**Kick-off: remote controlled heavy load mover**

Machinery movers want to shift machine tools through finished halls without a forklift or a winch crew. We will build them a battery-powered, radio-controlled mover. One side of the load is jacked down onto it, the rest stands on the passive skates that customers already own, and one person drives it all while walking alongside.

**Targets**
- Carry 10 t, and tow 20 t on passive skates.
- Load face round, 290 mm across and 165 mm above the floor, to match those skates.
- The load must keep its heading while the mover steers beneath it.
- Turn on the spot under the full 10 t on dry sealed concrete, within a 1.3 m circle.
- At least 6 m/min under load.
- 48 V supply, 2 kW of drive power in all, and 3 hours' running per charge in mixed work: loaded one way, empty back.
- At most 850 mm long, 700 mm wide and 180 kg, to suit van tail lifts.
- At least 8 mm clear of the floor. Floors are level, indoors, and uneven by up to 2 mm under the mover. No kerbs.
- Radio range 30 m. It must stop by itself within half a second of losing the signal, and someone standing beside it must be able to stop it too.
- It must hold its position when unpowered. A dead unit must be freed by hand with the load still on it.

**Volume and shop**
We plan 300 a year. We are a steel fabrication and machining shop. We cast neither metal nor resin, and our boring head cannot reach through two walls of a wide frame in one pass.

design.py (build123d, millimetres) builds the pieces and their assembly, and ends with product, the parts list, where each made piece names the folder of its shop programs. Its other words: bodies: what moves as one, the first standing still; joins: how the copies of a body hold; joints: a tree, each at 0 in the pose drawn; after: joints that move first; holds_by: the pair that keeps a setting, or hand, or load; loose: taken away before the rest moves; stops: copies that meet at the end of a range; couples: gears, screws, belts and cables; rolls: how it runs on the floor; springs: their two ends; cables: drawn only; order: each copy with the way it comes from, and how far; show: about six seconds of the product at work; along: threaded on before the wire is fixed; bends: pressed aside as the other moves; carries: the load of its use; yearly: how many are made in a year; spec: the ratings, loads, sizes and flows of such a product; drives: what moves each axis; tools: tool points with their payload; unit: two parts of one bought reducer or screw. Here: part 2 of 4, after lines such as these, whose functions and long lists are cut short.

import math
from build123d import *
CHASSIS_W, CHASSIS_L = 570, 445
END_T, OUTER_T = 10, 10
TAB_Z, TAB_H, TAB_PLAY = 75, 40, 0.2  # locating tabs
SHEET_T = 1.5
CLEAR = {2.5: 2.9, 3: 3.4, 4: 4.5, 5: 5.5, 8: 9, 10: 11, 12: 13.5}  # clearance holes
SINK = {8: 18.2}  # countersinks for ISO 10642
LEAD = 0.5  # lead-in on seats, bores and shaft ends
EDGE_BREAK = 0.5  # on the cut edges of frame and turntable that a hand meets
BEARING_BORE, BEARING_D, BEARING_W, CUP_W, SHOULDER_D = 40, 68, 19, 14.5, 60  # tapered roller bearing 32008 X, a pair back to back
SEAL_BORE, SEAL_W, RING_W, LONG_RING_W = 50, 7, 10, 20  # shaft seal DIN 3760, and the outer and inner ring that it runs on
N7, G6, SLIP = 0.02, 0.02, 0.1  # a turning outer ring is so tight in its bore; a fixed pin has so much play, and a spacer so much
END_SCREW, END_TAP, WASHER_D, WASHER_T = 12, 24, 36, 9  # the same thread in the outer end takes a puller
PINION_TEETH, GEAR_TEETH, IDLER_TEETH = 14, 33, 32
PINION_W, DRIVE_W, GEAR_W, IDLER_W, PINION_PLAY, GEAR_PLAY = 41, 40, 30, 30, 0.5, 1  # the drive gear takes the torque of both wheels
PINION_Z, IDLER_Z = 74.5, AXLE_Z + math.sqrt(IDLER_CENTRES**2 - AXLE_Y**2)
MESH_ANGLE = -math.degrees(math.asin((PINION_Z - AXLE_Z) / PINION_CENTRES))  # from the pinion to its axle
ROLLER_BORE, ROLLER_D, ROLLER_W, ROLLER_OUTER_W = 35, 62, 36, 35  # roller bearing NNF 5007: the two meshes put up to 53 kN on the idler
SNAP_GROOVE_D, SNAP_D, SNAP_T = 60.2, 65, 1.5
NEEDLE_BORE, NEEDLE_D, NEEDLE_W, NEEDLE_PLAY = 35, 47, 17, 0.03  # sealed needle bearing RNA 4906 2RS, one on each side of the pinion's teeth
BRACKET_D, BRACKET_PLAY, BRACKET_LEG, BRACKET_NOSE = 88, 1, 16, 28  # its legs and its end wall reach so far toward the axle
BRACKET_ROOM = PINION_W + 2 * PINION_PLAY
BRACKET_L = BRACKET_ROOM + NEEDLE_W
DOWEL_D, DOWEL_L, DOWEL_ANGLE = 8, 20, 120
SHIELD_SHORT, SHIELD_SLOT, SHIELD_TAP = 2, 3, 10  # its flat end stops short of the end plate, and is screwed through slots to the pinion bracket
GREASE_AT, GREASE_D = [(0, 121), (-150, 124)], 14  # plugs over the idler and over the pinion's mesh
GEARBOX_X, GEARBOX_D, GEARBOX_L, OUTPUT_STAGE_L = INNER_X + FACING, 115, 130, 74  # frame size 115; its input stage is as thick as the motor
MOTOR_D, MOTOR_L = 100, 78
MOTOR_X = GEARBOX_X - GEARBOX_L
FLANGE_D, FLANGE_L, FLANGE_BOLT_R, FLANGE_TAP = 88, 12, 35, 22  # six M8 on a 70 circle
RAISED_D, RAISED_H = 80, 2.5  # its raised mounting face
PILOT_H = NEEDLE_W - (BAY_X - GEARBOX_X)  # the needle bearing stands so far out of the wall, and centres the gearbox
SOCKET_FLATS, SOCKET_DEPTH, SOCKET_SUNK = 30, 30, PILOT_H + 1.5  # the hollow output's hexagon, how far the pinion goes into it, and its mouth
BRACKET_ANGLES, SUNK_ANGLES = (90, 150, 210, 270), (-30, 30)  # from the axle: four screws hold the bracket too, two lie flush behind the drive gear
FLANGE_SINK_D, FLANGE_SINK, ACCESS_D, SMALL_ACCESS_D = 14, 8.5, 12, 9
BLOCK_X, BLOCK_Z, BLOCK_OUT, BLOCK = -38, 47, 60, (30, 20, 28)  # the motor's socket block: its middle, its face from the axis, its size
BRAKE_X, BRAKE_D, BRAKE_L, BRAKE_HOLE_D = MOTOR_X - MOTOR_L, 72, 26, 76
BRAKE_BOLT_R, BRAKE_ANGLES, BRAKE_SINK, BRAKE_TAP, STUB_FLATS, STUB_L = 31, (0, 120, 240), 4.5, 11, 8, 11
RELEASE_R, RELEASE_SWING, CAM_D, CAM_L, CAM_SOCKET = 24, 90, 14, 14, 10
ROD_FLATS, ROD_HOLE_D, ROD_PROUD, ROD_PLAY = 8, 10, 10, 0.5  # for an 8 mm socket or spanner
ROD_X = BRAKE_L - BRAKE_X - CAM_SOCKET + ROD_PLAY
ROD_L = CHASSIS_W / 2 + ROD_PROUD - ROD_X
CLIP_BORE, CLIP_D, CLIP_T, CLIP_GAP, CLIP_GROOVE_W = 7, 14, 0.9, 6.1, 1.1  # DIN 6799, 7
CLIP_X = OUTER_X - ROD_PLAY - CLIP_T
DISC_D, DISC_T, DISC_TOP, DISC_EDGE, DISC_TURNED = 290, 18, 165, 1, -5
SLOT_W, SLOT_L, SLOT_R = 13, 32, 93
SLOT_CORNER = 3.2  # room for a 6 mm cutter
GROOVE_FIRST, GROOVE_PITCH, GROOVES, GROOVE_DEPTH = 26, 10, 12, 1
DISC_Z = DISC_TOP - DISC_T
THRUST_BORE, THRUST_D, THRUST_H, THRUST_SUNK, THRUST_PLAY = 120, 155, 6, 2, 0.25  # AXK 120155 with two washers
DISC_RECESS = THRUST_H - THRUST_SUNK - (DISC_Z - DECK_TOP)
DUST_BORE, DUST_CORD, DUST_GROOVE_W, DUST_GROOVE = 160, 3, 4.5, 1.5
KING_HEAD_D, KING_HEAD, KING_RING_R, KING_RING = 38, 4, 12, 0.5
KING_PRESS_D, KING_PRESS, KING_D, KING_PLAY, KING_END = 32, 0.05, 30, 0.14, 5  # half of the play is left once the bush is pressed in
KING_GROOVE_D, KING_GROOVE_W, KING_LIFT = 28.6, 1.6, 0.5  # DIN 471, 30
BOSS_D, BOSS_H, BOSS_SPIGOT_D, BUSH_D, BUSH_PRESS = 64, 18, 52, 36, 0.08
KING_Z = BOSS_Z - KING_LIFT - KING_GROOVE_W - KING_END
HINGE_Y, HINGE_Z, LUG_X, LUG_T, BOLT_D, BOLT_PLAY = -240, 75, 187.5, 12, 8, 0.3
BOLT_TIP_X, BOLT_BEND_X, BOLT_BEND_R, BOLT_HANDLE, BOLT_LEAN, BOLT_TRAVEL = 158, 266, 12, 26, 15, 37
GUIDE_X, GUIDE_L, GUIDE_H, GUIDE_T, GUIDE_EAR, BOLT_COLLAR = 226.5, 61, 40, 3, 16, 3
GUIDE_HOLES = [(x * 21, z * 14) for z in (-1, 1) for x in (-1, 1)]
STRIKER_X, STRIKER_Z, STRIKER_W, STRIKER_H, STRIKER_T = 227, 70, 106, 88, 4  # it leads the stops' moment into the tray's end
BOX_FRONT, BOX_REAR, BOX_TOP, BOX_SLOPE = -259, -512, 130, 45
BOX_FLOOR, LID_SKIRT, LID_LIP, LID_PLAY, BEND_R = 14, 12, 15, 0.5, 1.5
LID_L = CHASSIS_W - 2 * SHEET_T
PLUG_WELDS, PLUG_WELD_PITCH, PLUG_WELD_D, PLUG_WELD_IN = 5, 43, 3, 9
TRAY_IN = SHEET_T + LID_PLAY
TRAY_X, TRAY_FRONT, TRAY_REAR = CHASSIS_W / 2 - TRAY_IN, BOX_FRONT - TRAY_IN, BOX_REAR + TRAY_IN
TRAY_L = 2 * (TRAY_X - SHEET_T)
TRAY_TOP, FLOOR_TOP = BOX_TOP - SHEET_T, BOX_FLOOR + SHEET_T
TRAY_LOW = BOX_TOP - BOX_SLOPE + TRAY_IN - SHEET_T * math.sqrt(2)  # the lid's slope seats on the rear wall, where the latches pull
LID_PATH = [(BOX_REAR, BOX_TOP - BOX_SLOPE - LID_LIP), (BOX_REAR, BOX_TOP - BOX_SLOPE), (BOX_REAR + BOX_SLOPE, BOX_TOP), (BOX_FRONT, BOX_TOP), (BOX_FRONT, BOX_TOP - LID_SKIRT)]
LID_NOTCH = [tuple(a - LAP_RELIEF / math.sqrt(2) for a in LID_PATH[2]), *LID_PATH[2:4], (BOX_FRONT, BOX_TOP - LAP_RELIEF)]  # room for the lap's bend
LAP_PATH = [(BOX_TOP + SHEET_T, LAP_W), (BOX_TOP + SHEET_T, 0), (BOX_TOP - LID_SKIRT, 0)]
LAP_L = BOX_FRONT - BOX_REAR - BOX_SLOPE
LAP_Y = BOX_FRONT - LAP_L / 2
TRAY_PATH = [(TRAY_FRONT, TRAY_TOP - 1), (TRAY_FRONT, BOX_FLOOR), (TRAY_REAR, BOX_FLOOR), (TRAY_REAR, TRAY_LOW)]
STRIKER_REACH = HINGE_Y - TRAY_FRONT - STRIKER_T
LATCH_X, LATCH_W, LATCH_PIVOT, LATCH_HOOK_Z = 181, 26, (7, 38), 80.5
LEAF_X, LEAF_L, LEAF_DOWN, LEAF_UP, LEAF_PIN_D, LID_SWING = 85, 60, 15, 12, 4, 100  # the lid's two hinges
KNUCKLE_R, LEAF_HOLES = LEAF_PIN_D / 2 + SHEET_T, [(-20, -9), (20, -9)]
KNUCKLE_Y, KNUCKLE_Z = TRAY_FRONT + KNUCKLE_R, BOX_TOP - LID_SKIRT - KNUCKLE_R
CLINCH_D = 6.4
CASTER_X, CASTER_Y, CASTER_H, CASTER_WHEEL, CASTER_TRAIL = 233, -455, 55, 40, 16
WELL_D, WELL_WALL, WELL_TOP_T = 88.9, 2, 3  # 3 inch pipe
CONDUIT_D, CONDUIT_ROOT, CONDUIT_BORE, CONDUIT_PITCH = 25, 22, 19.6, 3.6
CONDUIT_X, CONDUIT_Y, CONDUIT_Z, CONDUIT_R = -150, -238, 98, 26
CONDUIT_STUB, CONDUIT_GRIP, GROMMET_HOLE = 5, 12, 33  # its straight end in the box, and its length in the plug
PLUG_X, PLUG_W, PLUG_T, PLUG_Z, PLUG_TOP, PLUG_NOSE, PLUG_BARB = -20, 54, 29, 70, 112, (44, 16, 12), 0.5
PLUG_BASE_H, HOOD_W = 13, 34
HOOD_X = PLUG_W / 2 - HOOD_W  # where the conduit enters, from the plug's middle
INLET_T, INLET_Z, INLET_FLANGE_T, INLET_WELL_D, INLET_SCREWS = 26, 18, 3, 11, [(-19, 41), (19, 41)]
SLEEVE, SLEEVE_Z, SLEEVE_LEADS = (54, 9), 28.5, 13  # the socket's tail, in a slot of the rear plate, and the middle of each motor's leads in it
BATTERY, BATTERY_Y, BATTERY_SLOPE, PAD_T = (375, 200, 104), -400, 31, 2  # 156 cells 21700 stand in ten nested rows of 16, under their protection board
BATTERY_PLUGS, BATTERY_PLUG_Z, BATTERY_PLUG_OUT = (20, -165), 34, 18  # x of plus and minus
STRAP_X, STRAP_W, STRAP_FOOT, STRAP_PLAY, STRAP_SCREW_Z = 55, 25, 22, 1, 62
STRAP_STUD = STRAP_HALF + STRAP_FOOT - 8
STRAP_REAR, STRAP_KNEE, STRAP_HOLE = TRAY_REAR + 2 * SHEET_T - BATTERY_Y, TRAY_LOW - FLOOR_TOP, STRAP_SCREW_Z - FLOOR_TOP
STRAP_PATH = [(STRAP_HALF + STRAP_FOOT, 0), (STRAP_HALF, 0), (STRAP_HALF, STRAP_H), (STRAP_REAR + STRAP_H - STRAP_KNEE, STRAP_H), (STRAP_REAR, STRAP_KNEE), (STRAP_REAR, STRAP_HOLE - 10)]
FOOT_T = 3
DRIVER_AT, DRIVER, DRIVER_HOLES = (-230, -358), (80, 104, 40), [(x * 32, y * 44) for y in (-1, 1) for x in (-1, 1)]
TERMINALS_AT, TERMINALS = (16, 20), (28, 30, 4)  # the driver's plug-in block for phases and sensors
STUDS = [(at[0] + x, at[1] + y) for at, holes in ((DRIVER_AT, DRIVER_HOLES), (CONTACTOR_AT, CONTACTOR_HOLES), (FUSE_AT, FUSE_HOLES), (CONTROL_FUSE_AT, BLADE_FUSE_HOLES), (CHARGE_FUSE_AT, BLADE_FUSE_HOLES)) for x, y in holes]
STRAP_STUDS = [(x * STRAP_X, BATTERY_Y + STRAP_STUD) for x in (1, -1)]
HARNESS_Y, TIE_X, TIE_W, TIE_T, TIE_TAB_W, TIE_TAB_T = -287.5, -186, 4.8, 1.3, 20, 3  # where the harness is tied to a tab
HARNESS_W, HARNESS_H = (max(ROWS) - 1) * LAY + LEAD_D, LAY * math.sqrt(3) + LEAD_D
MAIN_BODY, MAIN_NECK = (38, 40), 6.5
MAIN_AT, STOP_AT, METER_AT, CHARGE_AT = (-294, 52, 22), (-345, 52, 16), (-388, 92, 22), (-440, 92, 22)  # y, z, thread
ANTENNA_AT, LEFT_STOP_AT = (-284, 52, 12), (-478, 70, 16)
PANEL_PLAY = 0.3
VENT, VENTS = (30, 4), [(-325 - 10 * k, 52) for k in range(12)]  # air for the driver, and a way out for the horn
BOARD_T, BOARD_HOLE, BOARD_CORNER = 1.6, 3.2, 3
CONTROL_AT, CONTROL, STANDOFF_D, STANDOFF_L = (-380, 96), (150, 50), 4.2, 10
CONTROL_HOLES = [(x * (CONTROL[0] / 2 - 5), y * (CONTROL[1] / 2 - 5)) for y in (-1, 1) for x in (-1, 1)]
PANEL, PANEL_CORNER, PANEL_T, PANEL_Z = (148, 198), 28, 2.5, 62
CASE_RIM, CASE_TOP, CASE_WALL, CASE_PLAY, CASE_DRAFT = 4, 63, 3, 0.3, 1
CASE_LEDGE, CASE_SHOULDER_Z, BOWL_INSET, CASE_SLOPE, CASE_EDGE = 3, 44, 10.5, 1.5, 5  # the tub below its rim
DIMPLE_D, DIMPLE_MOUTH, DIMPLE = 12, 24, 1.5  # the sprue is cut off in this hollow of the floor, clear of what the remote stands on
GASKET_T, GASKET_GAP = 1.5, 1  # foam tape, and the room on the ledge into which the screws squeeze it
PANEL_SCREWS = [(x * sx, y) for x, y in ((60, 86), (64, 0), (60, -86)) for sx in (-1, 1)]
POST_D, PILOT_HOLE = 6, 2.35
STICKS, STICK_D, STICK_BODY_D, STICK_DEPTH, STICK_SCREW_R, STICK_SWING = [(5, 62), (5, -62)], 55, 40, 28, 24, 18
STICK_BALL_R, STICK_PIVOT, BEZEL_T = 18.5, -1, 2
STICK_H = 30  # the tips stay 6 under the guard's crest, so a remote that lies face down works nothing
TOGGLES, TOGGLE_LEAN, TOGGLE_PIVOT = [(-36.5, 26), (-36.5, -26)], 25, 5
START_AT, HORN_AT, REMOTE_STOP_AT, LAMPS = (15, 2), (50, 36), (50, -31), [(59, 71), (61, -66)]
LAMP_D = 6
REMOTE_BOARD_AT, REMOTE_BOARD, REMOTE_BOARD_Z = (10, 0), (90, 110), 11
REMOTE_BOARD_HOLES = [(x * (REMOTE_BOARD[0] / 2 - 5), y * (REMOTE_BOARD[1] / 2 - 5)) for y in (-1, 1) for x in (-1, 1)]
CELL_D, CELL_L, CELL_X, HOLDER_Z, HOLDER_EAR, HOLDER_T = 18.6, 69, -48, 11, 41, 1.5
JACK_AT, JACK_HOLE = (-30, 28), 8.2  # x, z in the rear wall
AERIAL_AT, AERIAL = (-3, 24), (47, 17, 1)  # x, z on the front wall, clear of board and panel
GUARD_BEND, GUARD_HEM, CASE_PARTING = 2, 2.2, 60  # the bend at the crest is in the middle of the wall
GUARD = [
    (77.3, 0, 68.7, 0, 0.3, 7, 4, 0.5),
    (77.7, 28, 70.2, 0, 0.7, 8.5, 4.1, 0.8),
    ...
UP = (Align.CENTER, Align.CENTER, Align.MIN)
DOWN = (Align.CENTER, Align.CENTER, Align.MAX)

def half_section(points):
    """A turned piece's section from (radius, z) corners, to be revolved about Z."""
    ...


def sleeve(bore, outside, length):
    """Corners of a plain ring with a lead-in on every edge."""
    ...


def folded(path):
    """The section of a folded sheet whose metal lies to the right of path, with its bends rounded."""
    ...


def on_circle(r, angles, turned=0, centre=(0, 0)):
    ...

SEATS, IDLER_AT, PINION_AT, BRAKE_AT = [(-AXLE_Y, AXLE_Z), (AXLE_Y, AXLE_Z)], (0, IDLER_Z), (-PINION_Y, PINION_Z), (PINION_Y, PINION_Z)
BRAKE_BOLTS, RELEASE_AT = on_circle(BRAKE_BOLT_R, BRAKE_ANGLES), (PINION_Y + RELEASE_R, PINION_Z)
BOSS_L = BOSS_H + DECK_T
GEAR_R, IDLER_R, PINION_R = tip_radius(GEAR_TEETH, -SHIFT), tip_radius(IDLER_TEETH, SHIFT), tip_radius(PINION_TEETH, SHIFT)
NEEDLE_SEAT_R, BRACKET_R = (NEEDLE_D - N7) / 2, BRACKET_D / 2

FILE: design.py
BRACKET_SECTION = [
    (NEEDLE_SEAT_R, BRACKET_ROOM), (PINION_R + BRACKET_PLAY, BRACKET_ROOM), (PINION_R + BRACKET_PLAY, 0), (BRACKET_R - LEAD, 0), (BRACKET_R, LEAD),
    (BRACKET_R, BRACKET_L - LEAD), (BRACKET_R - LEAD, BRACKET_L), (NEEDLE_SEAT_R + LEAD, BRACKET_L), (NEEDLE_SEAT_R, BRACKET_L - LEAD),
]
BRACKET_BOLTS, SUNK_BOLTS, BRACKET_DOWELS = (on_circle(FLANGE_BOLT_R, angles) for angles in (BRACKET_ANGLES, SUNK_ANGLES, (DOWEL_ANGLE, -DOWEL_ANGLE)))


def make_pinion_bracket():
    """A cup over the pinion, cut away toward the drive gear on +X. The gear guard's screws lie in line with its dowels."""
    with BuildPart() as bracket:
        revolve(half_section(BRACKET_SECTION), Axis.Z)
        for x, height in ((BRACKET_LEG, BRACKET_ROOM), (BRACKET_NOSE, BRACKET_L)):
            with Locations((x, 0)):
                Box(BRACKET_R, BRACKET_D, height, align=(Align.MIN, Align.CENTER, Align.MIN), mode=Mode.SUBTRACT)
        with Locations(*[(x, y, BRACKET_L) for x, y in BRACKET_BOLTS]):
            CounterBoreHole(CLEAR[8] / 2, FLANGE_SINK_D / 2, FLANGE_SINK)
        with Locations(*BRACKET_DOWELS):
            Cylinder((DOWEL_D - N7) / 2, DOWEL_L / 2, align=UP, mode=Mode.SUBTRACT)
            with Locations((0, 0, BRACKET_L)):
                Cylinder(5 / 2, SHIELD_TAP, align=DOWN, mode=Mode.SUBTRACT)
    return bracket.part


def make_end_washer():
    with BuildPart() as washer:
        Cylinder(WASHER_D / 2, WASHER_T, align=UP)
        chamfer(washer.edges().sort_by(Axis.Z)[-1], LEAD)
        Hole(CLEAR[END_SCREW] / 2)
    return washer.part


def make_release_rod():
    with BuildPart() as rod:
        with BuildSketch():
            RegularPolygon(ROD_FLATS / 2, 6, major_radius=False)
        extrude(amount=ROD_L)
        for end, way in ((0, 1), (ROD_L, -1)):  # both ends are chamfered on the lathe
            revolve(half_section([(ROD_FLATS / 2 - LEAD, end), (ROD_FLATS - LEAD, end), (ROD_FLATS - LEAD, end + way * ROD_FLATS / 2)]), Axis.Z, mode=Mode.SUBTRACT)
        with BuildSketch(Plane.XY.offset(CLIP_X - ROD_X)):
            Circle(ROD_FLATS)
            Circle(CLIP_BORE / 2, mode=Mode.SUBTRACT)
        extrude(amount=CLIP_GROOVE_W, mode=Mode.SUBTRACT)
    return rod.part


# ---------------------------------------------------------------- turntable
DISC_RECESS_R = THRUST_D / 2 + THRUST_PLAY
DISC_SECTION = [
    (KING_PRESS_D / 2, DISC_RECESS), (DISC_RECESS_R, DISC_RECESS), (DISC_RECESS_R, LEAD), (DISC_RECESS_R + LEAD, 0), (DISC_D / 2 - DISC_EDGE, 0),
    (DISC_D / 2, DISC_EDGE), (DISC_D / 2, DISC_T - DISC_EDGE), (DISC_D / 2 - DISC_EDGE, DISC_T), (KING_HEAD_D / 2 + TAB_PLAY, DISC_T),
    (KING_HEAD_D / 2 + TAB_PLAY, DISC_T - KING_HEAD), (KING_PRESS_D / 2 + LEAD, DISC_T - KING_HEAD), (KING_PRESS_D / 2, DISC_T - KING_HEAD - LEAD),
]
GROOVE_RADII = [GROOVE_FIRST + k * GROOVE_PITCH for k in range(GROOVES)]


def make_turntable():
    with BuildPart() as disc:
        revolve(half_section(DISC_SECTION), Axis.Z)
        with BuildSketch():
            with PolarLocations(SLOT_R, 2):
                RectangleRounded(SLOT_W, SLOT_L, SLOT_CORNER)
        extrude(amount=DISC_T, mode=Mode.SUBTRACT)
        chamfer(disc.edges(Select.LAST).group_by(Axis.Z)[-1], EDGE_BREAK)
        with BuildSketch(Plane.XZ):
            with Locations(*[(r, DISC_T) for r in GROOVE_RADII]):
                RegularPolygon(GROOVE_DEPTH, 4)
        revolve(axis=Axis.Z, mode=Mode.SUBTRACT)
    return disc.part


KING_L, KING_R, KING_PRESS_R = DISC_TOP - KING_Z, (KING_D - KING_PLAY) / 2, (KING_PRESS_D + KING_PRESS) / 2
KING_STEP = DISC_Z + DISC_RECESS - KING_Z
KING_SECTION = [
    (0, 0), (KING_R - 1, 0), (KING_R, 1), (KING_R, KING_STEP), (KING_PRESS_R - LEAD, KING_STEP), (KING_PRESS_R, KING_STEP + 1), (KING_PRESS_R, KING_L - KING_HEAD),
    (KING_HEAD_D / 2, KING_L - KING_HEAD), (KING_HEAD_D / 2, KING_L - LEAD), (KING_HEAD_D / 2 - LEAD, KING_L), (0, KING_L),
]


def make_king_pin():
    with BuildPart() as pin:
        revolve(half_section(KING_SECTION), Axis.Z)
        with BuildSketch(Plane.XY.offset(KING_END)):
            Circle(KING_HEAD_D / 2)
            Circle(KING_GROOVE_D / 2, mode=Mode.SUBTRACT)
        extrude(amount=KING_GROOVE_W, mode=Mode.SUBTRACT)
        with BuildSketch(Plane.XZ):
            with Locations((KING_RING_R, KING_L)):
                RegularPolygon(KING_RING, 4)
        revolve(axis=Axis.Z, mode=Mode.SUBTRACT)
    return pin.part


BUSH_SECTION = sleeve(KING_D, BUSH_D + BUSH_PRESS, BOSS_L)


def make_pivot_bush():
    with BuildPart() as bush:
        revolve(half_section(BUSH_SECTION), Axis.Z)
    return bush.part


# ---------------------------------------------------------------- box; its pieces are drawn where they lie in y and z
TRAY_FLOOR_HOLES = [(x, y, 5) for x, y in STUDS + STRAP_STUDS] + [(x * CASTER_X, CASTER_Y, WELL_D - 2 * WELL_WALL) for x in (1, -1)]
GUIDE_SCREWS = [(side * GUIDE_X + x, HINGE_Z + z) for side in (1, -1) for x, z in GUIDE_HOLES]
LEAF_SCREWS = [(side * LEAF_X + x, KNUCKLE_Z + z) for side in (1, -1) for x, z in LEAF_HOLES]
TRAY_FRONT_HOLES = [(x, z, CLEAR[5]) for x, z in GUIDE_SCREWS] + [(x, z, CLINCH_D) for x, z in LEAF_SCREWS] + [(CONDUIT_X, CONDUIT_Z, GROMMET_HOLE)]
TRAY_REAR_HOLES = [(x * STRAP_X, STRAP_SCREW_Z, CLEAR[5]) for x in (1, -1)]


def make_tray():
    with BuildPart() as tray:
        extrude(Plane.YZ * folded(TRAY_PATH), TRAY_L / 2, both=True)
        for x, y, d in TRAY_FLOOR_HOLES:
            with Locations((x, y, FLOOR_TOP)):
                Hole(d / 2, 2 * SHEET_T)
        for y, holes in ((TRAY_FRONT, TRAY_FRONT_HOLES), (TRAY_REAR + SHEET_T, TRAY_REAR_HOLES)):
            for x, z, d in holes:
                with Locations(Plane.XZ.offset(-y) * Pos(x, z)):
                    Hole(d / 2, 2 * SHEET_T)
    return tray.part


RIGHT_END_HOLES = [(y, z, d + PANEL_PLAY) for y, z, d in (MAIN_AT, STOP_AT, METER_AT, CHARGE_AT)]
STANDOFFS = [(CONTROL_AT[0] + y, CONTROL_AT[1] + z) for y, z in CONTROL_HOLES]
LEFT_END_HOLES = [(y, z, d + PANEL_PLAY) for y, z, d in (ANTENNA_AT, LEFT_STOP_AT)] + [(y, z, STANDOFF_D) for y, z in STANDOFFS]


def tray_end_blank(holes, vents=()):
    with BuildSketch() as blank:
        Polygon((TRAY_REAR, BOX_FLOOR), (TRAY_FRONT, BOX_FLOOR), (TRAY_FRONT, TRAY_TOP), (TRAY_REAR + TRAY_TOP - TRAY_LOW, TRAY_TOP), (TRAY_REAR, TRAY_LOW), align=None)
        fillet(blank.vertices(), BEND_R + SHEET_T)
        for y, z, d in holes:
            with Locations((y, z)):
                Circle(d / 2, mode=Mode.SUBTRACT)
        for vent in vents:
            with Locations(vent):
                SlotOverall(*VENT, rotation=90, mode=Mode.SUBTRACT)
    return blank.sketch


def make_right_tray_end():
    with BuildPart() as end:
        extrude(tray_end_blank(RIGHT_END_HOLES), SHEET_T)
    return end.part


def make_left_tray_end():
    with BuildPart() as end:
        extrude(tray_end_blank(LEFT_END_HOLES, VENTS), SHEET_T)
    return end.part


def make_lid():
    with BuildPart() as lid:
        extrude(Plane.YZ * folded(LID_PATH), LID_L / 2, both=True)
        for end in (1, -1):
            extrude(Plane.YZ.offset(end * LID_L / 2) * folded(LID_NOTCH), BEND_R, both=True, mode=Mode.SUBTRACT)
    return lid.part


def lid_end_cheek():
    """The upright part of a lid's end, up to where its lap begins to bend."""
    (rear, low), skirt, top = LID_PATH[0], LID_PATH[-1][1], BOX_TOP - BEND_R
    with BuildSketch() as cheek:
        Polygon(LID_PATH[-1], (BOX_FRONT, top), (rear + BOX_SLOPE - BEND_R, top), *LID_PATH[1::-1], (rear + LID_SKIRT, low), (rear + LID_SKIRT + skirt - low, skirt), align=None)
        fillet(cheek.vertices().sort_by_distance(LID_PATH[1])[0], BEND_R + SHEET_T)
    return cheek.sketch


def make_lid_end():
    """The left one; Z = 0 is its outer face."""
    with BuildPart() as end:
        extrude(lid_end_cheek(), SHEET_T)
        extrude(Plane.YZ.offset(LAP_Y) * folded(LAP_PATH), LAP_L / 2, both=True)
        with Locations(Plane((LAP_Y, BOX_TOP, PLUG_WELD_IN), (1, 0, 0), (0, 1, 0))):
            with GridLocations(PLUG_WELD_PITCH, 0, PLUG_WELDS, 1):
                Hole(PLUG_WELD_D / 2)
    return end.part


def make_right_lid_end():
    left = make_lid_end()
    with BuildPart() as end:
        mirror(left, Plane.XY)
    return end.part


def make_caster_well():
    with BuildPart() as well:
        Cylinder(WELL_D / 2, CASTER_H - FLOOR_TOP, align=UP)
        Hole(WELL_D / 2 - WELL_WALL)
    return well.part


def well_top_blank():
    with BuildSketch() as blank:
        Circle(WELL_D / 2 - WELL_WALL / 4)
        Circle(CLEAR[10] / 2, mode=Mode.SUBTRACT)
    return blank.sketch


def make_well_top():
    with BuildPart() as top:
        extrude(well_top_blank(), WELL_TOP_T)
    return top.part


def striker_blank():
    with BuildSketch() as blank:
        RectangleRounded(STRIKER_W, STRIKER_H, 4)
        with Locations(*[(GUIDE_X - STRIKER_X + x, HINGE_Z - STRIKER_Z + z) for x, z in GUIDE_HOLES]):
            Circle(CLEAR[5] / 2, mode=Mode.SUBTRACT)
    return blank.sketch


def make_striker_plate():
    with BuildPart() as plate:
        extrude(striker_blank(), STRIKER_T)
    return plate.part


TIE_TAB_L = TRAY_FRONT - SHEET_T - HARNESS_Y + HARNESS_W / 2


def tie_tab_blank():
    """The origin lies under the harness. The tie goes through the slot and round the free end."""
    with BuildSketch() as blank:
        with Locations((0, (TIE_TAB_L - HARNESS_W) / 2)):
            Rectangle(TIE_TAB_W, TIE_TAB_L)
        fillet(blank.vertices().group_by(Axis.Y)[0], 2)
        with Locations((0, (HARNESS_W + TIE_TAB_T) / 2)):
            SlotCenterToCenter(TIE_W + 0.4, TIE_TAB_T, mode=Mode.SUBTRACT)
    return blank.sketch


def make_tie_tab():
    with BuildPart() as tab:
        extrude(tie_tab_blank(), TIE_TAB_T)
    return tab.part


def make_battery_strap():
    with BuildPart() as strap:
        extrude(Plane.YZ * folded(STRAP_PATH), STRAP_W / 2, both=True)
        with Locations((0, STRAP_STUD)):
            Hole(CLEAR[5] / 2)
        with Locations(Plane.XZ.offset(-STRAP_REAR) * Pos(0, STRAP_HOLE)):
            Hole(CLINCH_D / 2, SHEET_T)
    return strap.part


def bare_board(size, holes):
    with BuildPart() as board:
        with BuildSketch():
            RectangleRounded(*size, BOARD_CORNER)
            with Locations(*holes):
                Circle(BOARD_HOLE / 2, mode=Mode.SUBTRACT)
        extrude(amount=BOARD_T)
    return board.part


def make_control_board():
    return bare_board(CONTROL, CONTROL_HOLES)


# ---------------------------------------------------------------- remote
def make_remote_board():
    return bare_board(REMOTE_BOARD, REMOTE_BOARD_HOLES)


def panel_outline(grow, z):
    with BuildSketch(Plane.XY.offset(z)) as outline:
        RectangleRounded(PANEL[0] + 2 * grow, PANEL[1] + 2 * grow, PANEL_CORNER + grow)
    return outline.sketch


def guard_section(x, y, z, heading, inward, rise, outward, drop):
    """The guard cut across, X outward from the crest: a flank rises to the crest, and a skirt curls down to the hem."""
    way = Vector(math.cos(math.radians(heading)), math.sin(math.radians(heading)), 0)
    flank, skirt = Vector(-inward, -rise).normalized(), Vector(outward, -drop).normalized()
    turn = math.pi - math.radians(flank.get_angle(skirt))
    with BuildSketch(Plane((x, y, z), way, way.cross(Vector(0, 0, 1)))) as section:
        with BuildLine():
            lands = []
            for side in (CASE_WALL / 2, -CASE_WALL / 2):
                foot, hem = Vector(side / flank.Y - inward, -rise), Vector(outward + side, -drop - GUARD_HEM)
                a = flank * GUARD_BEND * math.tan(turn / 2) + Vector(flank.Y, -flank.X) * side
                b = skirt * GUARD_BEND * math.tan(turn / 2) + Vector(-skirt.Y, skirt.X) * side
                pull, knee = 4 / 3 * math.tan(turn / 4) * (GUARD_BEND + side), Vector(hem.X, side * (1 + skirt.Y) / skirt.X - drop)
                Line(foot, a)
                Bezier(a, a - flank * pull, b - skirt * pull, b)
                Bezier(b, knee + (b - knee) / 4, knee + (hem - knee) / 4, hem)
                lands.append((foot, hem))
            for ends in zip(*lands):
                Line(*ends)
        make_face()
    return section.sketch


def tub_outline(z, inset=0):
    """The outside of the tub at a height: a narrow bowl under the shoulder, a shallow tray above it."""
    grow, level = (-BOWL_INSET, CASE_SHOULDER_Z) if z < CASE_SHOULDER_Z else (CASE_WALL - CASE_LEDGE, LEDGE_Z)
    return panel_outline(grow + (z - level) * math.tan(math.radians(CASE_SLOPE)) - inset, z)


STICK_SCREWS = [(x + u * STICK_SCREW_R / math.sqrt(2), y + v * STICK_SCREW_R / math.sqrt(2)) for x, y in STICKS for u in (-1, 1) for v in (-1, 1)]
BOARD_POSTS = [(REMOTE_BOARD_AT[0] + x, REMOTE_BOARD_AT[1] + y) for x, y in REMOTE_BOARD_HOLES]
HOLDER_POSTS = [(CELL_X, -HOLDER_EAR), (CELL_X, HOLDER_EAR)]
UNDER_PANEL, CELL_Z = PANEL_Z - PANEL_T, HOLDER_Z + HOLDER_T + CELL_D / 2
LEDGE_Z = UNDER_PANEL - GASKET_GAP
JACK_Y, AERIAL_Y = (PANEL[1] / 2 - BOWL_INSET - (CASE_SHOULDER_Z - z) * math.tan(math.radians(CASE_SLOPE)) for _, z in (JACK_AT, AERIAL_AT))
JACK_SEAT, JACK_WALL = Pos(JACK_AT[0], -JACK_Y, JACK_AT[1]) * Rot(90 + CASE_SLOPE, 0, 0), CASE_WALL * math.cos(math.radians(CASE_SLOPE))
AERIAL_SEAT = Pos(AERIAL_AT[0], AERIAL_Y - CASE_WALL, AERIAL_AT[1]) * Rot(90 - CASE_SLOPE, 0, 0)


def guard_station(k, t):
    """Station k of the guard, carried a fraction t of the way to the next along a smooth curve."""
    (x, y, *rest), (u, v, w, heading, *legs) = GUARD[1], GUARD[-2]
    rows = [(x, -y, *rest), *GUARD, (-u, v, w, 180 - heading, *legs)][k : k + 4]
    return [b + t * (c - a + t * (2 * a - 5 * b + 4 * c - d + t * (3 * (b - c) + d - a))) / 2 for a, b, c, d in zip(*rows)]


def remote_guard():
    """A quarter is lofted from station to station, and mirrored twice."""
    spans = [loft([guard_section(*guard_station(k, step / 3)) for step in range(4)]) for k in range(len(GUARD) - 1)]
    for plane in (Plane.YZ, Plane.XZ):
        spans += [span.mirror(plane) for span in spans]
    return spans[0].fuse(*spans[1:], glue=True)

def tub_body(inset, top):
    """Bowl and tray as one solid, so far inside the skin. Both sides of each bend share a centre, so the wall stays even."""
    shelf = CASE_SHOULDER_Z + inset
    with BuildPart() as body:
        for low, high in ((inset, shelf), (shelf, top)):
            extrude(tub_outline(low, inset), high - low, taper=-CASE_SLOPE)
            fillet(body.faces().filter_by(Plane.XY).sort_by(Axis.Z)[-2].outer_wire().edges(), CASE_EDGE - inset)
        fillet(body.faces().filter_by(Plane.XY).sort_by(Axis.Z)[-2].inner_wires()[0].edges(), CASE_EDGE - CASE_WALL + inset)
        with Locations((0, 0, inset)):
            Cone(DIMPLE_MOUTH / 2, DIMPLE_D / 2, DIMPLE, align=UP, mode=Mode.SUBTRACT)
    return body.part


def remote_tub():
    shelf, rim, draft = CASE_SHOULDER_Z + CASE_WALL, CASE_PARTING - 1, math.tan(math.radians(0.6 * CASE_DRAFT))
    skin, room = tub_body(0, rim - CASE_WALL), tub_body(CASE_WALL, LEDGE_Z)
    posts = ((PANEL_SCREWS, shelf, UNDER_PANEL), (BOARD_POSTS, CASE_WALL, REMOTE_BOARD_Z), (HOLDER_POSTS, CASE_WALL, HOLDER_Z))
    with BuildPart() as hollow:
        add(room)
        extrude(panel_outline(CASE_PLAY, LEDGE_Z), 2 * PANEL_T, taper=-CASE_DRAFT)
        for spots, floor, top in posts:  # they run out into the rounded edge of the shelf
            tall = top - floor + CASE_EDGE
            with Locations(*[(x, y, top) for x, y in spots]):
                Cone(POST_D / 2 + tall * draft, POST_D / 2, tall, align=DOWN, mode=Mode.SUBTRACT)
    with BuildPart() as tub:
        add(skin)
        loft([tub_outline(rim - CASE_WALL), panel_outline(CASE_RIM, rim)])
        extrude(panel_outline(CASE_RIM, rim), CASE_TOP - rim)
        add(hollow.part, mode=Mode.SUBTRACT)
        for spots, floor, top in posts:
            deep = top - floor + 1
            with Locations(*[(x, y, top) for x, y in spots]):
                Cone(PILOT_HOLE / 2 - deep * draft, PILOT_HOLE / 2, deep, align=DOWN, mode=Mode.SUBTRACT)
    return tub.part


def make_remote_case():
    """Tub and guard are one moulding; the hole for the charging jack is drilled."""
    tub, guard = remote_tub(), remote_guard()
    with BuildPart() as case:
        add(tub)
        add(guard)
        with Locations(JACK_SEAT):
            Hole(JACK_HOLE / 2, 2 * CASE_WALL)
    return case.part


def remote_panel_blank():
    holes = [(at, STICK_BODY_D) for at in STICKS] + [(at, 12) for at in (*TOGGLES, HORN_AT)] + [(at, 16) for at in (START_AT, REMOTE_STOP_AT)]
    with BuildSketch() as blank:
        add(panel_outline(0, 0))
        for at, d in holes + [(at, LAMP_D) for at in LAMPS] + [(at, CLEAR[d] - PANEL_PLAY) for d, screws in ((3, PANEL_SCREWS), (2.5, STICK_SCREWS)) for at in screws]:
            with Locations(at):
                Circle((d + PANEL_PLAY) / 2, mode=Mode.SUBTRACT)
    return blank.sketch


def make_remote_panel():
    with BuildPart() as panel:
        extrude(remote_panel_blank(), PANEL_T)
    return panel.part


# ---------------------------------------------------------------- bought parts, to their catalogue sizes
def round_part(corners):
    with BuildPart() as part:
        revolve(half_section(corners), Axis.Z)
    return part.part


def ring(bore, outside, height):
    return round_part([(bore / 2, 0), (outside / 2, 0), (outside / 2, height), (bore / 2, height)])


def screw(d, length, head, key=0):
    """head: its corners outward from the shank. With a key size it has a hexagon socket, else a cross recess."""
    top = head[-1][1]
    with BuildPart() as part:
        revolve(half_section([(0, -length), (0.38 * d, -length), (d / 2, 0.12 * d - length), *head, (0, top)]), Axis.Z)
        with BuildSketch(Plane.XY.offset(top)):
            if key:
                RegularPolygon(key / 2, 6, major_radius=False)
            else:
                Rectangle(0.9 * d, 0.2 * d)
                Rectangle(0.2 * d, 0.9 * d)
        extrude(amount=-0.45 * d, mode=Mode.SUBTRACT)
    return part.part


def socket_screw(d, length, head_d, key):  # ISO 4762
    return screw(d, length, [(d / 2, 0), (head_d / 2, 0), (head_d / 2, 0.9 * d), (head_d / 2 - 0.1 * d, d)], key)


def pan_screw(d, length, head_d, head_h):  # ISO 7045
    return screw(d, length, [(d / 2, 0), (head_d / 2, 0), (head_d / 2, 0.45 * head_h), (0.3 * head_d, head_h)])


def button_screw(length):  # ISO 7380 M5
    return screw(5, length, [(2.5, 0), (4.75, 0), (4.75, 0.4), (4.3, 1.1), (1.9, 2.75)], 3)


def sunk_screw(d, length, key):  # ISO 10642
    return screw(d, length, [(d / 2, -0.62 * d), (1.12 * d, 0)], key)


def sunk_by(d):
    """How far such a head lies under the face of its countersink."""
    return SINK[d] / 2 - 1.12 * d


def nut(d, flats, height, collar=0):
    with BuildPart() as part:
        with BuildSketch():
            RegularPolygon(flats / 2, 6, major_radius=False)
        extrude(amount=height)
        if collar:
            Cylinder(0.47 * flats, height + collar, align=UP)
        Hole(d / 2)
    return part.part


def circlip(bore, outside, thickness, gap=0):
    with BuildPart() as clip:
        with BuildSketch():
            Circle(outside / 2)
            Circle(bore / 2, mode=Mode.SUBTRACT)
            Rectangle(outside, gap or bore / 8, align=(Align.MIN, Align.CENTER), mode=Mode.SUBTRACT)
        extrude(amount=thickness)
    return clip.part


def make_bearing_cone(width=BEARING_W, cup_w=CUP_W):  # with its rollers and cage; Z = 0 is its back face
    r, front = BEARING_BORE / 2, width - cup_w
    return round_part([(r, 1), (r + 1, 0), (26, 0), (26, 2), (32.3, 2), (32.3, front), (29.2, width - 1), (25, width - 1), (25, width), (r + 1, width), (r, width - 1)])


def make_bearing_cup(width=BEARING_W, cup_w=CUP_W):  # drawn where it lies on its cone
    r, front = BEARING_D / 2, width - cup_w
    return round_part([(32.35, front), (r, front), (r, width - 1), (r - 1, width), (29.25, width), (29.25, width - 1)])


def make_shaft_seal():  # Z = 0 faces the dirt
    a, b = SEAL_BORE / 2, BEARING_D / 2
    return round_part([(a + 0.5, 0), (b, 0), (b, SEAL_W - LEAD), (b - LEAD, SEAL_W), (b - 2, SEAL_W), (b - 2, 2), (a + 2.5, 2), (a + 2.5, 6), (a + 1, 6), (a, 5)])


def make_idler_outer_ring():  # with its rollers and seals, and a groove for a snap ring on each side of the gear; the origin is its middle
    a, b, c, z = 21.05, ROLLER_D / 2, SNAP_GROOVE_D / 2, IDLER_W / 2
    half = [(b, z), (c, z), (c, z + SNAP_T), (b, z + SNAP_T), (b, ROLLER_OUTER_W / 2), (a, ROLLER_OUTER_W / 2)]
    return round_part(half + [(r, -h) for r, h in half[::-1]])


def make_grease_plug():
    r = GREASE_D / 2
    return round_part([(0, -1.5), (r - 0.5, -1.5), (r + 0.7, 0), (r, 0), (r, SHEET_T), (r + 2, SHEET_T), (r + 2, SHEET_T + 1.5), (0, SHEET_T + 1.5)])


def make_dust_ring():
    with BuildPart() as dust:
        Torus((DUST_BORE + DUST_CORD) / 2, DUST_CORD / 2)
    return dust.part


def hexagon_prism(flats, start, end):
    with BuildPart() as prism:
        with BuildSketch(Plane.XY.offset(start)):
            RegularPolygon(flats / 2, 6, major_radius=False)
        extrude(amount=end - start)
    return prism.part


def make_gear_case():  # Z = 0 is its mounting face
    recess, step = NEEDLE_D / 2 + G6, -FLANGE_L - OUTPUT_STAGE_L
    face = [(19, -PILOT_H), (recess, -PILOT_H), (recess, -LEAD), (recess + LEAD, 0), (RAISED_D / 2, 0), (RAISED_D / 2, -RAISED_H), (FLANGE_D / 2, -RAISED_H)]
    outside = [(FLANGE_D / 2, -FLANGE_L), (GEARBOX_D / 2, -FLANGE_L), (GEARBOX_D / 2, step), (MOTOR_D / 2, step), (MOTOR_D / 2, -GEARBOX_L)]
    inside = [(8, -GEARBOX_L), (8, -80), (45, -80), (45, -37.9), (25.05, -37.9), (25.05, SLIP - SOCKET_SUNK), (19, SLIP - SOCKET_SUNK)]
    with BuildPart() as case:
        revolve(half_section(face + outside + inside), Axis.Z)
        with Locations(*BRACKET_BOLTS, *SUNK_BOLTS):
            Cylinder(8 / 2, FLANGE_TAP, align=DOWN, mode=Mode.SUBTRACT)
    return case.part


def make_output_shaft():  # the planet carrier and its hollow hub
    with BuildPart() as shaft:
        revolve(half_section([(0, -78), (44, -78), (44, -38), (25, -38), (25, -SOCKET_SUNK), (0, -SOCKET_SUNK)]), Axis.Z)
        add(hexagon_prism(SOCKET_FLATS, -SOCKET_SUNK - SOCKET_DEPTH - PINION_PLAY, 0), mode=Mode.SUBTRACT)
    return shaft.part


def make_motor_stator():
    with BuildPart() as stator:
        Cylinder(MOTOR_D / 2, MOTOR_L, align=DOWN)
        with Locations((BLOCK_OUT, BLOCK_Z - PINION_Z, BLOCK_X - MOTOR_X)):  # keyed sockets for phases, sensors and brake
            Box(*BLOCK, align=(Align.MAX, Align.CENTER, Align.CENTER))
        with Locations((0, 0, -12)):
            Cylinder(31, MOTOR_L - 24, align=DOWN, mode=Mode.SUBTRACT)
        Hole(7.55)
        with Locations(*[(x, y, -MOTOR_L) for x, y in BRAKE_BOLTS]):
            Cylinder(4 / 2, BRAKE_TAP, align=UP, mode=Mode.SUBTRACT)
    return stator.part


def make_motor_rotor():  # sun gear and magnets on one shaft, with a socket in its tail for the brake
    tail, sun = -MOTOR_L, GEARBOX_L - 78.2
    with BuildPart() as rotor:
        revolve(half_section([
            (0, sun), (5, sun), (5, 0), (7.5, 0), (7.5, -12.1), (12, -12.1), (12, -14), (30, -14), (30, tail + 14), (12, tail + 14), (12, tail + 12.1),
            (7.5, tail + 12.1), (7.5, tail + LEAD), (0, tail + LEAD),
        ]), Axis.Z)
        add(hexagon_prism(STUB_FLATS + SLIP / 2, tail, tail + STUB_L), mode=Mode.SUBTRACT)
    return rotor.part


def cam_section(play):
    """The release cam, from the brake's back inward; a collar keeps it in."""
    r = CAM_D / 2 + play
    return [(0, 0), (r, 0), (r, CAM_L - 2 - play), (r + 1, CAM_L - 2 - play), (r + 1, CAM_L + play), (0, CAM_L + play)]


def make_motor_brake():  # Z = 0 lies on the motor
    r, cam_seat = BRAKE_D / 2, round_part(cam_section(SLIP / 2))
    with BuildPart() as brake:
        revolve(half_section([(0, -BRAKE_L), (r - LEAD, -BRAKE_L), (r, LEAD - BRAKE_L), (r, 0), (6.05, 0), (6.05, -3), (27.5, -3), (27.5, -9), (0, -9)]), Axis.Z)
        with Locations(*[Pos(x, y, -BRAKE_L) * Rot(180, 0, 0) for x, y in BRAKE_BOLTS]):
            CounterBoreHole(CLEAR[4] / 2, 3.75, BRAKE_SINK)
        with Locations((-RELEASE_R, 0, -BRAKE_L)):
            add(cam_seat, mode=Mode.SUBTRACT)
    return brake.part


def make_brake_disc():
    with BuildPart() as disc:
        revolve(half_section([(0, -8.9), (27, -8.9), (27, -3.1), (6, -3.1), (6, 0), (0, 0)]), Axis.Z)
        add(hexagon_prism(STUB_FLATS, 0, STUB_L))
    return disc.part


def make_release_cam():  # a quarter turn lifts the brake, and it stays there on a flat
    with BuildPart() as cam:
        revolve(half_section(cam_section(0)), Axis.Z)
        add(hexagon_prism(ROD_FLATS + SLIP, 0, CAM_SOCKET), mode=Mode.SUBTRACT)
    return cam.part


def make_bolt_guide():  # Z runs along the bolt, X toward the box
    reach = STRIKER_REACH
    with BuildPart() as guide:
        with Locations((reach - GUIDE_T / 2, 0, 0)):
            Box(GUIDE_T, GUIDE_H, GUIDE_L)
        for z in (-GUIDE_L / 2, GUIDE_L / 2 - GUIDE_T):
            with BuildSketch(Plane.XY.offset(z)):
                Circle(GUIDE_EAR / 2)
                Rectangle(reach, GUIDE_EAR, align=(Align.MIN, Align.CENTER))
                Circle(BOLT_D / 2 + 0.1, mode=Mode.SUBTRACT)
            extrude(amount=GUIDE_T)
        with Locations(*[Plane.YZ.offset(reach) * Pos(z, x) for x, z in GUIDE_HOLES]):
            Hole(CLEAR[5] / 2, GUIDE_T)
    return guide.part


SPRING_FROM = GUIDE_X - GUIDE_L / 2 + GUIDE_T + BOLT_COLLAR
SPRING_L = GUIDE_L - 2 * GUIDE_T - BOLT_COLLAR


def make_hinge_bolt():  # the tip at Z = 0, the handle along X
    straight = BOLT_BEND_X - BOLT_TIP_X
    with BuildPart() as bolt:
        with BuildLine(Plane.XZ):
            FilletPolyline((0, 0), (0, straight + BOLT_BEND_R), (BOLT_BEND_R + BOLT_HANDLE, straight + BOLT_BEND_R), radius=BOLT_BEND_R)
        with BuildSketch():
            Circle(BOLT_D / 2)
        sweep()
        chamfer(bolt.edges().sort_by(Axis.Z)[0], 1.5)
        with Locations((0, 0, SPRING_FROM - BOLT_TIP_X)):
            Cylinder(6, BOLT_COLLAR, align=DOWN)
    return bolt.part


def make_latch_base():  # Y stands out from the tray's rear wall
    with BuildPart() as base:
        with Locations((0, SHEET_T / 2, 47)):
            Box(LATCH_W - 4, SHEET_T, 32)
        with Locations((0, 5, LATCH_PIVOT[1])):
            Box(LATCH_W - 4, 10, 9)
        with Locations((0, *LATCH_PIVOT)):
            Cylinder(1.55, LATCH_W, rotation=(0, 90, 0), mode=Mode.SUBTRACT)
    return base.part


def make_latch_lever():
    y, z = LATCH_PIVOT
    with BuildPart() as lever:
        with BuildSketch(Plane.YZ):
            Polygon((y + 0.5, z + 9), (y + 2, z + 9), (y + 2, LATCH_HOOK_Z + 2), (y - 2.5, LATCH_HOOK_Z + 2), (y - 2.5, LATCH_HOOK_Z), (y + 0.5, LATCH_HOOK_Z), align=None)
        extrude(amount=LATCH_W / 2, both=True)
        with Locations(*[(x * (LATCH_W / 2 - 0.9), y - 0.5, z + 14) for x in (-1, 1)]):
            Box(1.8, 5, 34)
        with Locations((0, y, z)):
            Cylinder(1.5, LATCH_W - 1, rotation=(0, 90, 0))
    return lever.part


def make_latch_keeper():
    low = LID_PATH[0][1] + 1
    with BuildPart() as keeper:
        with BuildSketch(Plane.YZ):
            Polygon((TRAY_IN, low), (TRAY_IN + 1.5, low), (TRAY_IN + 1.5, LATCH_HOOK_Z - 2), (LATCH_PIVOT[0], LATCH_HOOK_Z - 2), (LATCH_PIVOT[0], LATCH_HOOK_Z), (TRAY_IN, LATCH_HOOK_Z), align=None)
        extrude(amount=LATCH_W / 2 - 3, both=True)
    return keeper.part


def make_caster_stem():
    return round_part([(0, 42), (8, 42), (8, 43.9), (5, 43.9), (5, 50), (16, 50), (16, CASTER_H), (5, CASTER_H), (5, CASTER_H + 17), (0, CASTER_H + 17)])


def make_caster_fork():
    with BuildPart() as fork:
        with Locations((0, 0, 44)):
            Cylinder(17, 6, align=UP)
        for x in (-12, 10):
            with BuildSketch(Plane.YZ.offset(x)):
                Polygon((-CASTER_TRAIL - 6, 14), (-CASTER_TRAIL + 6, 14), (11, 45), (-11, 45), (-CASTER_TRAIL - 6, 26), align=None)
            extrude(amount=2)
        Hole(5.05)
        with Locations((0, -CASTER_TRAIL, CASTER_WHEEL / 2)):
            Cylinder(3, 26, rotation=(0, 90, 0))
    return fork.part


def make_caster_wheel():
    r = CASTER_WHEEL / 2
    return round_part([(3.05, -9.9), (7, -9.9), (7, -9), (r - 2, -9), (r, -7), (r, 7), (r - 2, 9), (7, 9), (7, 9.9), (3.05, 9.9)])


def make_fixed_leaf():  # the origin is on the pin, which runs along X
    with BuildPart() as leaf:
        with Locations((0, -KNUCKLE_R, 0)):
            Box(LEAF_L, SHEET_T, LEAF_DOWN, align=(Align.CENTER, Align.MIN, Align.MAX))
        Cylinder(KNUCKLE_R, LEAF_L, rotation=(0, 90, 0))
        Box(LEAF_L / 2 + 0.2, 3 * KNUCKLE_R, 2 * KNUCKLE_R + 0.2, mode=Mode.SUBTRACT)
        Cylinder(LEAF_PIN_D / 2, LEAF_L, rotation=(0, 90, 0))
        with Locations(*[Plane.XZ * Pos(x, z) for x, z in LEAF_HOLES]):
            Hole(CLEAR[5] / 2)
    return leaf.part


def make_lid_leaf():
    skirt = (0, BOX_FRONT - KNUCKLE_Y, 0)
    with BuildPart() as leaf:
        with Locations(skirt):
            Box(LEAF_L, SHEET_T, LEAF_UP, align=(Align.CENTER, Align.MIN, Align.MIN))
        Cylinder(KNUCKLE_R + 0.1, LEAF_L, rotation=(0, 90, 0), mode=Mode.SUBTRACT)
        with Locations(skirt):
            Box(LEAF_L / 2, SHEET_T, LEAF_UP, align=(Align.CENTER, Align.MIN, Align.MIN))
        Cylinder(KNUCKLE_R, LEAF_L / 2, rotation=(0, 90, 0))
        Cylinder(LEAF_PIN_D / 2 + 0.05, LEAF_L, rotation=(0, 90, 0), mode=Mode.SUBTRACT)
    return leaf.part


CONDUIT_RUN = PLUG_X + HOOD_X - CONDUIT_X - CONDUIT_R


def make_conduit():  # the straight runs along X from the origin, the bend behind it turns to -Y
    with BuildPart() as conduit:
        with BuildLine() as line:
            Line((-CONDUIT_R, -CONDUIT_R - CONDUIT_STUB), (-CONDUIT_R, -CONDUIT_R))
            CenterArc((0, -CONDUIT_R), CONDUIT_R, 180, -90)
            Line((0, 0), (CONDUIT_RUN, 0))
        path = line.wire()
        count = int(path.length / CONDUIT_PITCH)
        with BuildSketch(Plane(path @ 0, z_dir=path % 0)):
            Circle(CONDUIT_ROOT / 2)
            Circle(CONDUIT_BORE / 2, mode=Mode.SUBTRACT)
        sweep(path=path)
        rib = ring(CONDUIT_ROOT - 1, CONDUIT_D, CONDUIT_PITCH / 2)
        with Locations(*[Plane(path @ ((k + 0.25) / count), z_dir=path % ((k + 0.25) / count)) for k in range(count)]):
            add(rib)
    return conduit.part


def plug_nose(play):
    """The plug's keyed insert, with a latch at each end; the origin lies under the conduit's axis, at floor level."""
    w, t, depth = PLUG_NOSE
    half = [(w / 2, 0), (w / 2, 5 - depth), (w / 2 + PLUG_BARB + 0.1, 5 - depth), (w / 2, 2 - depth), (w / 2, -depth)]
    with BuildPart() as nose:
        with BuildSketch(Plane.XZ):
            Polygon(*[(x + play, PLUG_Z + z) for x, z in half[::-1]], *[(-x - play, PLUG_Z + z) for x, z in half], align=None)
        extrude(amount=t / 2 + play, both=True)
    return nose.part


def make_harness_plug():  # the conduit comes in from -X
    nose, r = plug_nose(0), CONDUIT_D / 2
    claw = [(r, 4.3), (r - 0.6, 3.2), (r - 0.6, 2.9), (r, 2.9)]  # it drops into the last corrugation
    collar = round_part([(r, 0), (PLUG_TOP - CONDUIT_Z, 0), (PLUG_TOP - CONDUIT_Z, CONDUIT_GRIP), (r, CONDUIT_GRIP), *claw])
    with BuildPart() as plug:
        with Locations((0, 0, PLUG_Z)):
            Box(PLUG_W, PLUG_T, PLUG_BASE_H, align=UP)
        with Locations((HOOD_X + HOOD_W / 2, 0, PLUG_Z)):
            Box(HOOD_W, PLUG_T, PLUG_TOP - PLUG_Z, align=UP)
        fillet(plug.edges().filter_by(Axis.Y).sort_by_distance((PLUG_W, 0, PLUG_TOP))[0], 12)
        add(nose)
        with Locations(Plane((HOOD_X, 0, CONDUIT_Z), z_dir=(-1, 0, 0))):
            add(collar)
    return plug.part


def make_harness_socket():  # it shares the plug's origin; its back lies on the rear plate
    mouth, plate = plug_nose(0.1), Plane.XZ.offset(CONDUIT_Y + CHASSIS_L / 2)
    with BuildPart() as socket:
        with BuildSketch(plate):
            with Locations((0, (INLET_Z + PLUG_Z) / 2)):
                RectangleRounded(PLUG_W, PLUG_Z - INLET_Z, 2)
        extrude(amount=INLET_T)
        with BuildSketch(plate):
            with Locations((0, SLEEVE_Z)):
                SlotOverall(*SLEEVE)
        extrude(amount=-END_T)
        with Locations(*[plate * Pos(x, z, INLET_T) for x, z in INLET_SCREWS]):
            CounterBoreHole(CLEAR[5] / 2, INLET_WELL_D / 2, INLET_T - INLET_FLANGE_T)
        add(mouth, mode=Mode.SUBTRACT)
    return socket.part


def make_cable_tie():  # round harness and tab; the origin lies under the tab
    height = HARNESS_H + TIE_TAB_T
    with BuildPart() as tie:
        with BuildSketch(Plane.YZ):
            with Locations((0, height / 2)):
                RectangleRounded(HARNESS_W + 2 * TIE_T, height + 2 * TIE_T, 2 * TIE_T)
                Rectangle(HARNESS_W, height, mode=Mode.SUBTRACT)
        extrude(amount=TIE_W / 2, both=True)
        with Locations((0, 0, height)):
            Box(8, 7, 5, align=UP)
    return tie.part


def grommet(bore, hole, wall):
    a, b, c = bore / 2, hole / 2, hole / 2 + 2.5
    return round_part([(a + 1, -1.5), (c, -1.5), (c, 0), (b, 0), (b, wall), (c, wall), (c, wall + 1.5), (a + 1, wall + 1.5), (a, wall / 2)])


def make_battery():
    with BuildPart() as battery:
        Box(*BATTERY, align=UP)
        chamfer(battery.edges().filter_by(Axis.X).group_by(Axis.Z)[-1].sort_by(Axis.Y)[0], BATTERY_SLOPE)
        fillet(battery.edges(), 3)
        with Locations(*[Plane((x, BATTERY[1] / 2, BATTERY_PLUG_Z - FLOOR_TOP - PAD_T), z_dir=(0, 1, 0)) for x in BATTERY_PLUGS]):
            Cylinder(9, BATTERY_PLUG_OUT + 6, align=UP)
        with Locations(Plane((BATTERY[0] / 2, CHARGE_AT[0] - BATTERY_Y, CHARGE_AT[1] - FLOOR_TOP - PAD_T), (0, 1, 0), (1, 0, 0))):
            Box(16, 10, 6, align=UP)
    return battery.part


def pad(*size):
    with BuildPart() as part:
        Box(*size, align=UP)
    return part.part


def make_panel_gasket():
    with BuildPart() as gasket:
        extrude(panel_outline(0, 0), GASKET_T)
        extrude(panel_outline(-CASE_LEDGE, 0), GASKET_T, mode=Mode.SUBTRACT)
    return gasket.part


def footed(size, foot, holes):
    """A housing on a flat foot that goes over the tray's studs."""
    with BuildPart() as unit:
        Box(*size, align=UP)
        fillet(unit.edges().filter_by(Axis.Z), 3)
        Box(*foot, FOOT_T, align=UP)
        with Locations(*[(x, y, FOOT_T) for x, y in holes]):
            Cylinder(9, size[2], align=UP, mode=Mode.SUBTRACT)
            Hole(CLEAR[5] / 2)
    return unit.part


def make_motor_driver():
    with BuildPart() as driver:
        add(footed(DRIVER, DRIVER[:2], DRIVER_HOLES))
        with Locations(*[(x, 0, DRIVER[2]) for x in (-20, -14, -8, -2)]):  # cooling fins
            Box(3, DRIVER[1] - 44, 12, mode=Mode.SUBTRACT)
        with Locations((*TERMINALS_AT, DRIVER[2])):
            Box(*TERMINALS, align=UP)
    return driver.part


def panel_part(thread, head, depth, corners=()):
    """A part for a round panel hole: its head stands on Z = 0, and its threaded body goes down through the panel."""
    return round_part([(0, -depth), (thread / 2 - 1, -depth), (thread / 2 - 1, -10), (thread / 2, -10), (thread / 2, 0), (head[0] / 2, 0), (head[0] / 2, head[1] - 0.5), (head[0] / 2 - 0.5, head[1]), *corners, (0, (corners or [head])[-1][1])])


def make_stop_body():
    return panel_part(16, (22, 6), 34, [(4.05, 6), (4.05, -2), (5.6, -2), (5.6, -8)])


def make_stop_mushroom():
    with BuildPart() as mushroom:
        with BuildSketch(Plane.XZ):
            with BuildLine():
                Polyline((0, 21), (0, -4), (5.5, -4), (5.5, -2), (4, -2), (4, 10), (16, 10), (16, 15))
                TangentArc((0, 21), (16, 15), tangent=(1, 0))
            make_face()
        revolve(axis=Axis.Z)
    return mushroom.part


def make_main_switch():  # it is fitted from inside; the nut goes on its neck
    r, back, neck = MAIN_BODY[0] / 2, -SHEET_T - MAIN_BODY[1], MAIN_AT[2] / 2
    return round_part([(0, back), (r, back), (r, -SHEET_T), (neck, -SHEET_T), (neck, MAIN_NECK), (4.05, MAIN_NECK), (4.05, -5.9), (5.6, -5.9), (5.6, -8.1), (0, -8.1)])


def make_main_knob():
    with BuildPart() as knob:
        revolve(half_section([(0, -8), (5.5, -8), (5.5, -6), (4, -6), (4, MAIN_NECK + 0.1), (0, MAIN_NECK + 0.1)]), Axis.Z)
        with BuildSketch(Plane.XY.offset(MAIN_NECK + 0.1)):
            SlotOverall(20, 8)
        extrude(amount=13)
    return knob.part


def make_stick_base():
    with BuildPart() as base:
        revolve(half_section([(0, -STICK_DEPTH), (STICK_BODY_D / 2, -STICK_DEPTH), (STICK_BODY_D / 2, 0), (STICK_D / 2, 0), (STICK_D / 2, BEZEL_T - 0.5), (STICK_D / 2 - 0.5, BEZEL_T), (0, BEZEL_T)]), Axis.Z)
        with Locations((0, 0, STICK_PIVOT)):
            Sphere(STICK_BALL_R + 0.05, mode=Mode.SUBTRACT)
        with PolarLocations(STICK_SCREW_R, 4, start_angle=45):
            Hole(CLEAR[2.5] / 2)
    return base.part


def make_stick_lever():  # gimbal, rubber bellows and thumb knob; the origin is the pivot
    r = STICK_BALL_R
    bellows = [corner for k in range(4) for corner in ((r - 3.5 - 2.6 * k, 9 + 3 * k), (r - 3.5 - 2.6 * k, 11 + 3 * k))]
    knob = [(x, STICK_H - down) for x, down in ((4.5, 9), (4.5, 8), (6.5, 6), (6.5, 2), (5, 0), (0, 0.5))]
    with BuildPart() as lever:
        with BuildSketch(Plane.XZ):
            with BuildLine():
                ball = CenterArc((0, 0), r, -90, 118)
                Polyline(ball @ 1, *bellows, *knob, (0, -r))
            make_face()
        revolve(axis=Axis.Z)
    return lever.part


def make_toggle_body():
    with BuildPart() as body:
        Cylinder(6, 6, align=UP)
        Cylinder(6, PANEL_T, align=DOWN)
        with Locations((0, 0, -PANEL_T)):
            Box(26, 15, 22, align=DOWN)
        with Locations((0, 0, TOGGLE_PIVOT)):
            Sphere(4.55, mode=Mode.SUBTRACT)
    return body.part


def make_toggle_lever():  # in its rubber boot; the origin is the pivot
    with BuildPart() as lever:
        Sphere(4.5)
        Cone(2.4, 3, 15, align=UP)
        with Locations((0, 0, 15)):
            Sphere(3.2)
    return lever.part


def make_cell_holder():  # the cell lies along Y
    r = CELL_D / 2
    with BuildPart() as holder:
        Box(CELL_D + 2, CELL_L + 4, HOLDER_T + r + 3.5, align=UP)
        with Locations((0, 0, HOLDER_T + r)):
            Cylinder(r, CELL_L, rotation=(90, 0, 0), mode=Mode.SUBTRACT)
        with Locations((0, 0, HOLDER_T + r - 2)):  # between the two clips the sides are low
            Box(CELL_D + 2, CELL_L / 2, r, align=UP, mode=Mode.SUBTRACT)
        with Locations((0, HOLDER_EAR), (0, -HOLDER_EAR)):
            Box(8, 10, HOLDER_T, align=UP)
            Hole(BOARD_HOLE / 2)
    return holder.part


def make_charge_jack():  # the thread is M8
    return round_part([(0, -13), (3.25, -13), (3.25, -8), (4, -8), (4, 0), (5, 0), (5, 2), (2.8, 2), (2.8, -6), (0, -6)])


# ---------------------------------------------------------------- where the pieces go
SIDES = [Rot(0, 0, 0), Rot(0, 0, 180)]  # right, left
FLIP = Rot(180, 0, 0)


def across(x, y=0, z=0):
    """Z points to +x; X is the chassis' y and Y its z."""
    return Location(Plane((x, y, z), (0, 1, 0), (1, 0, 0)))


def along(y, x=0, z=0):
    """Z points to -y; X is the chassis' x and Y its z."""
    return Location(Plane((x, y, z), (1, 0, 0), (0, -1, 0)))


def meshed(turned, teeth, at, other_teeth, other_at):
    """The angle at which a second gear stands in mesh with one that is turned so."""
    line = math.degrees(math.atan2(other_at[1] - at[1], other_at[0] - at[0]))
    return line + 180 + 180 / other_teeth - (turned - line) * teeth / other_teeth


PINION_TURNED = 90
DRIVEN_TURNED = meshed(PINION_TURNED, PINION_TEETH, PINION_AT, GEAR_TEETH, SEATS[0])
IDLER_TURNED = meshed(DRIVEN_TURNED, GEAR_TEETH, SEATS[0], IDLER_TEETH, IDLER_AT)
SECOND_TURNED = meshed(IDLER_TURNED, IDLER_TEETH, IDLER_AT, GEAR_TEETH, SEATS[1])
# Each of these has Z pointing outward, and Z = 0 on the chassis' centre line.
STATIONS = [side * across(0, *seat) for side in SIDES for seat in SEATS]
HUBS = [station * Rot(0, 0, turned) for station, turned in zip(STATIONS, (DRIVEN_TURNED, SECOND_TURNED) * 2)]
IDLERS = [side * across(0, *IDLER_AT) for side in SIDES]
MOTORS = [side * across(0, *PINION_AT) for side in SIDES]
FLANGES, PINIONS = ([motor * Rot(0, 0, turned) for motor in MOTORS] for turned in (MESH_ANGLE, PINION_TURNED))


def out(places, z):
    return [place * Pos(0, 0, z) for place in places]
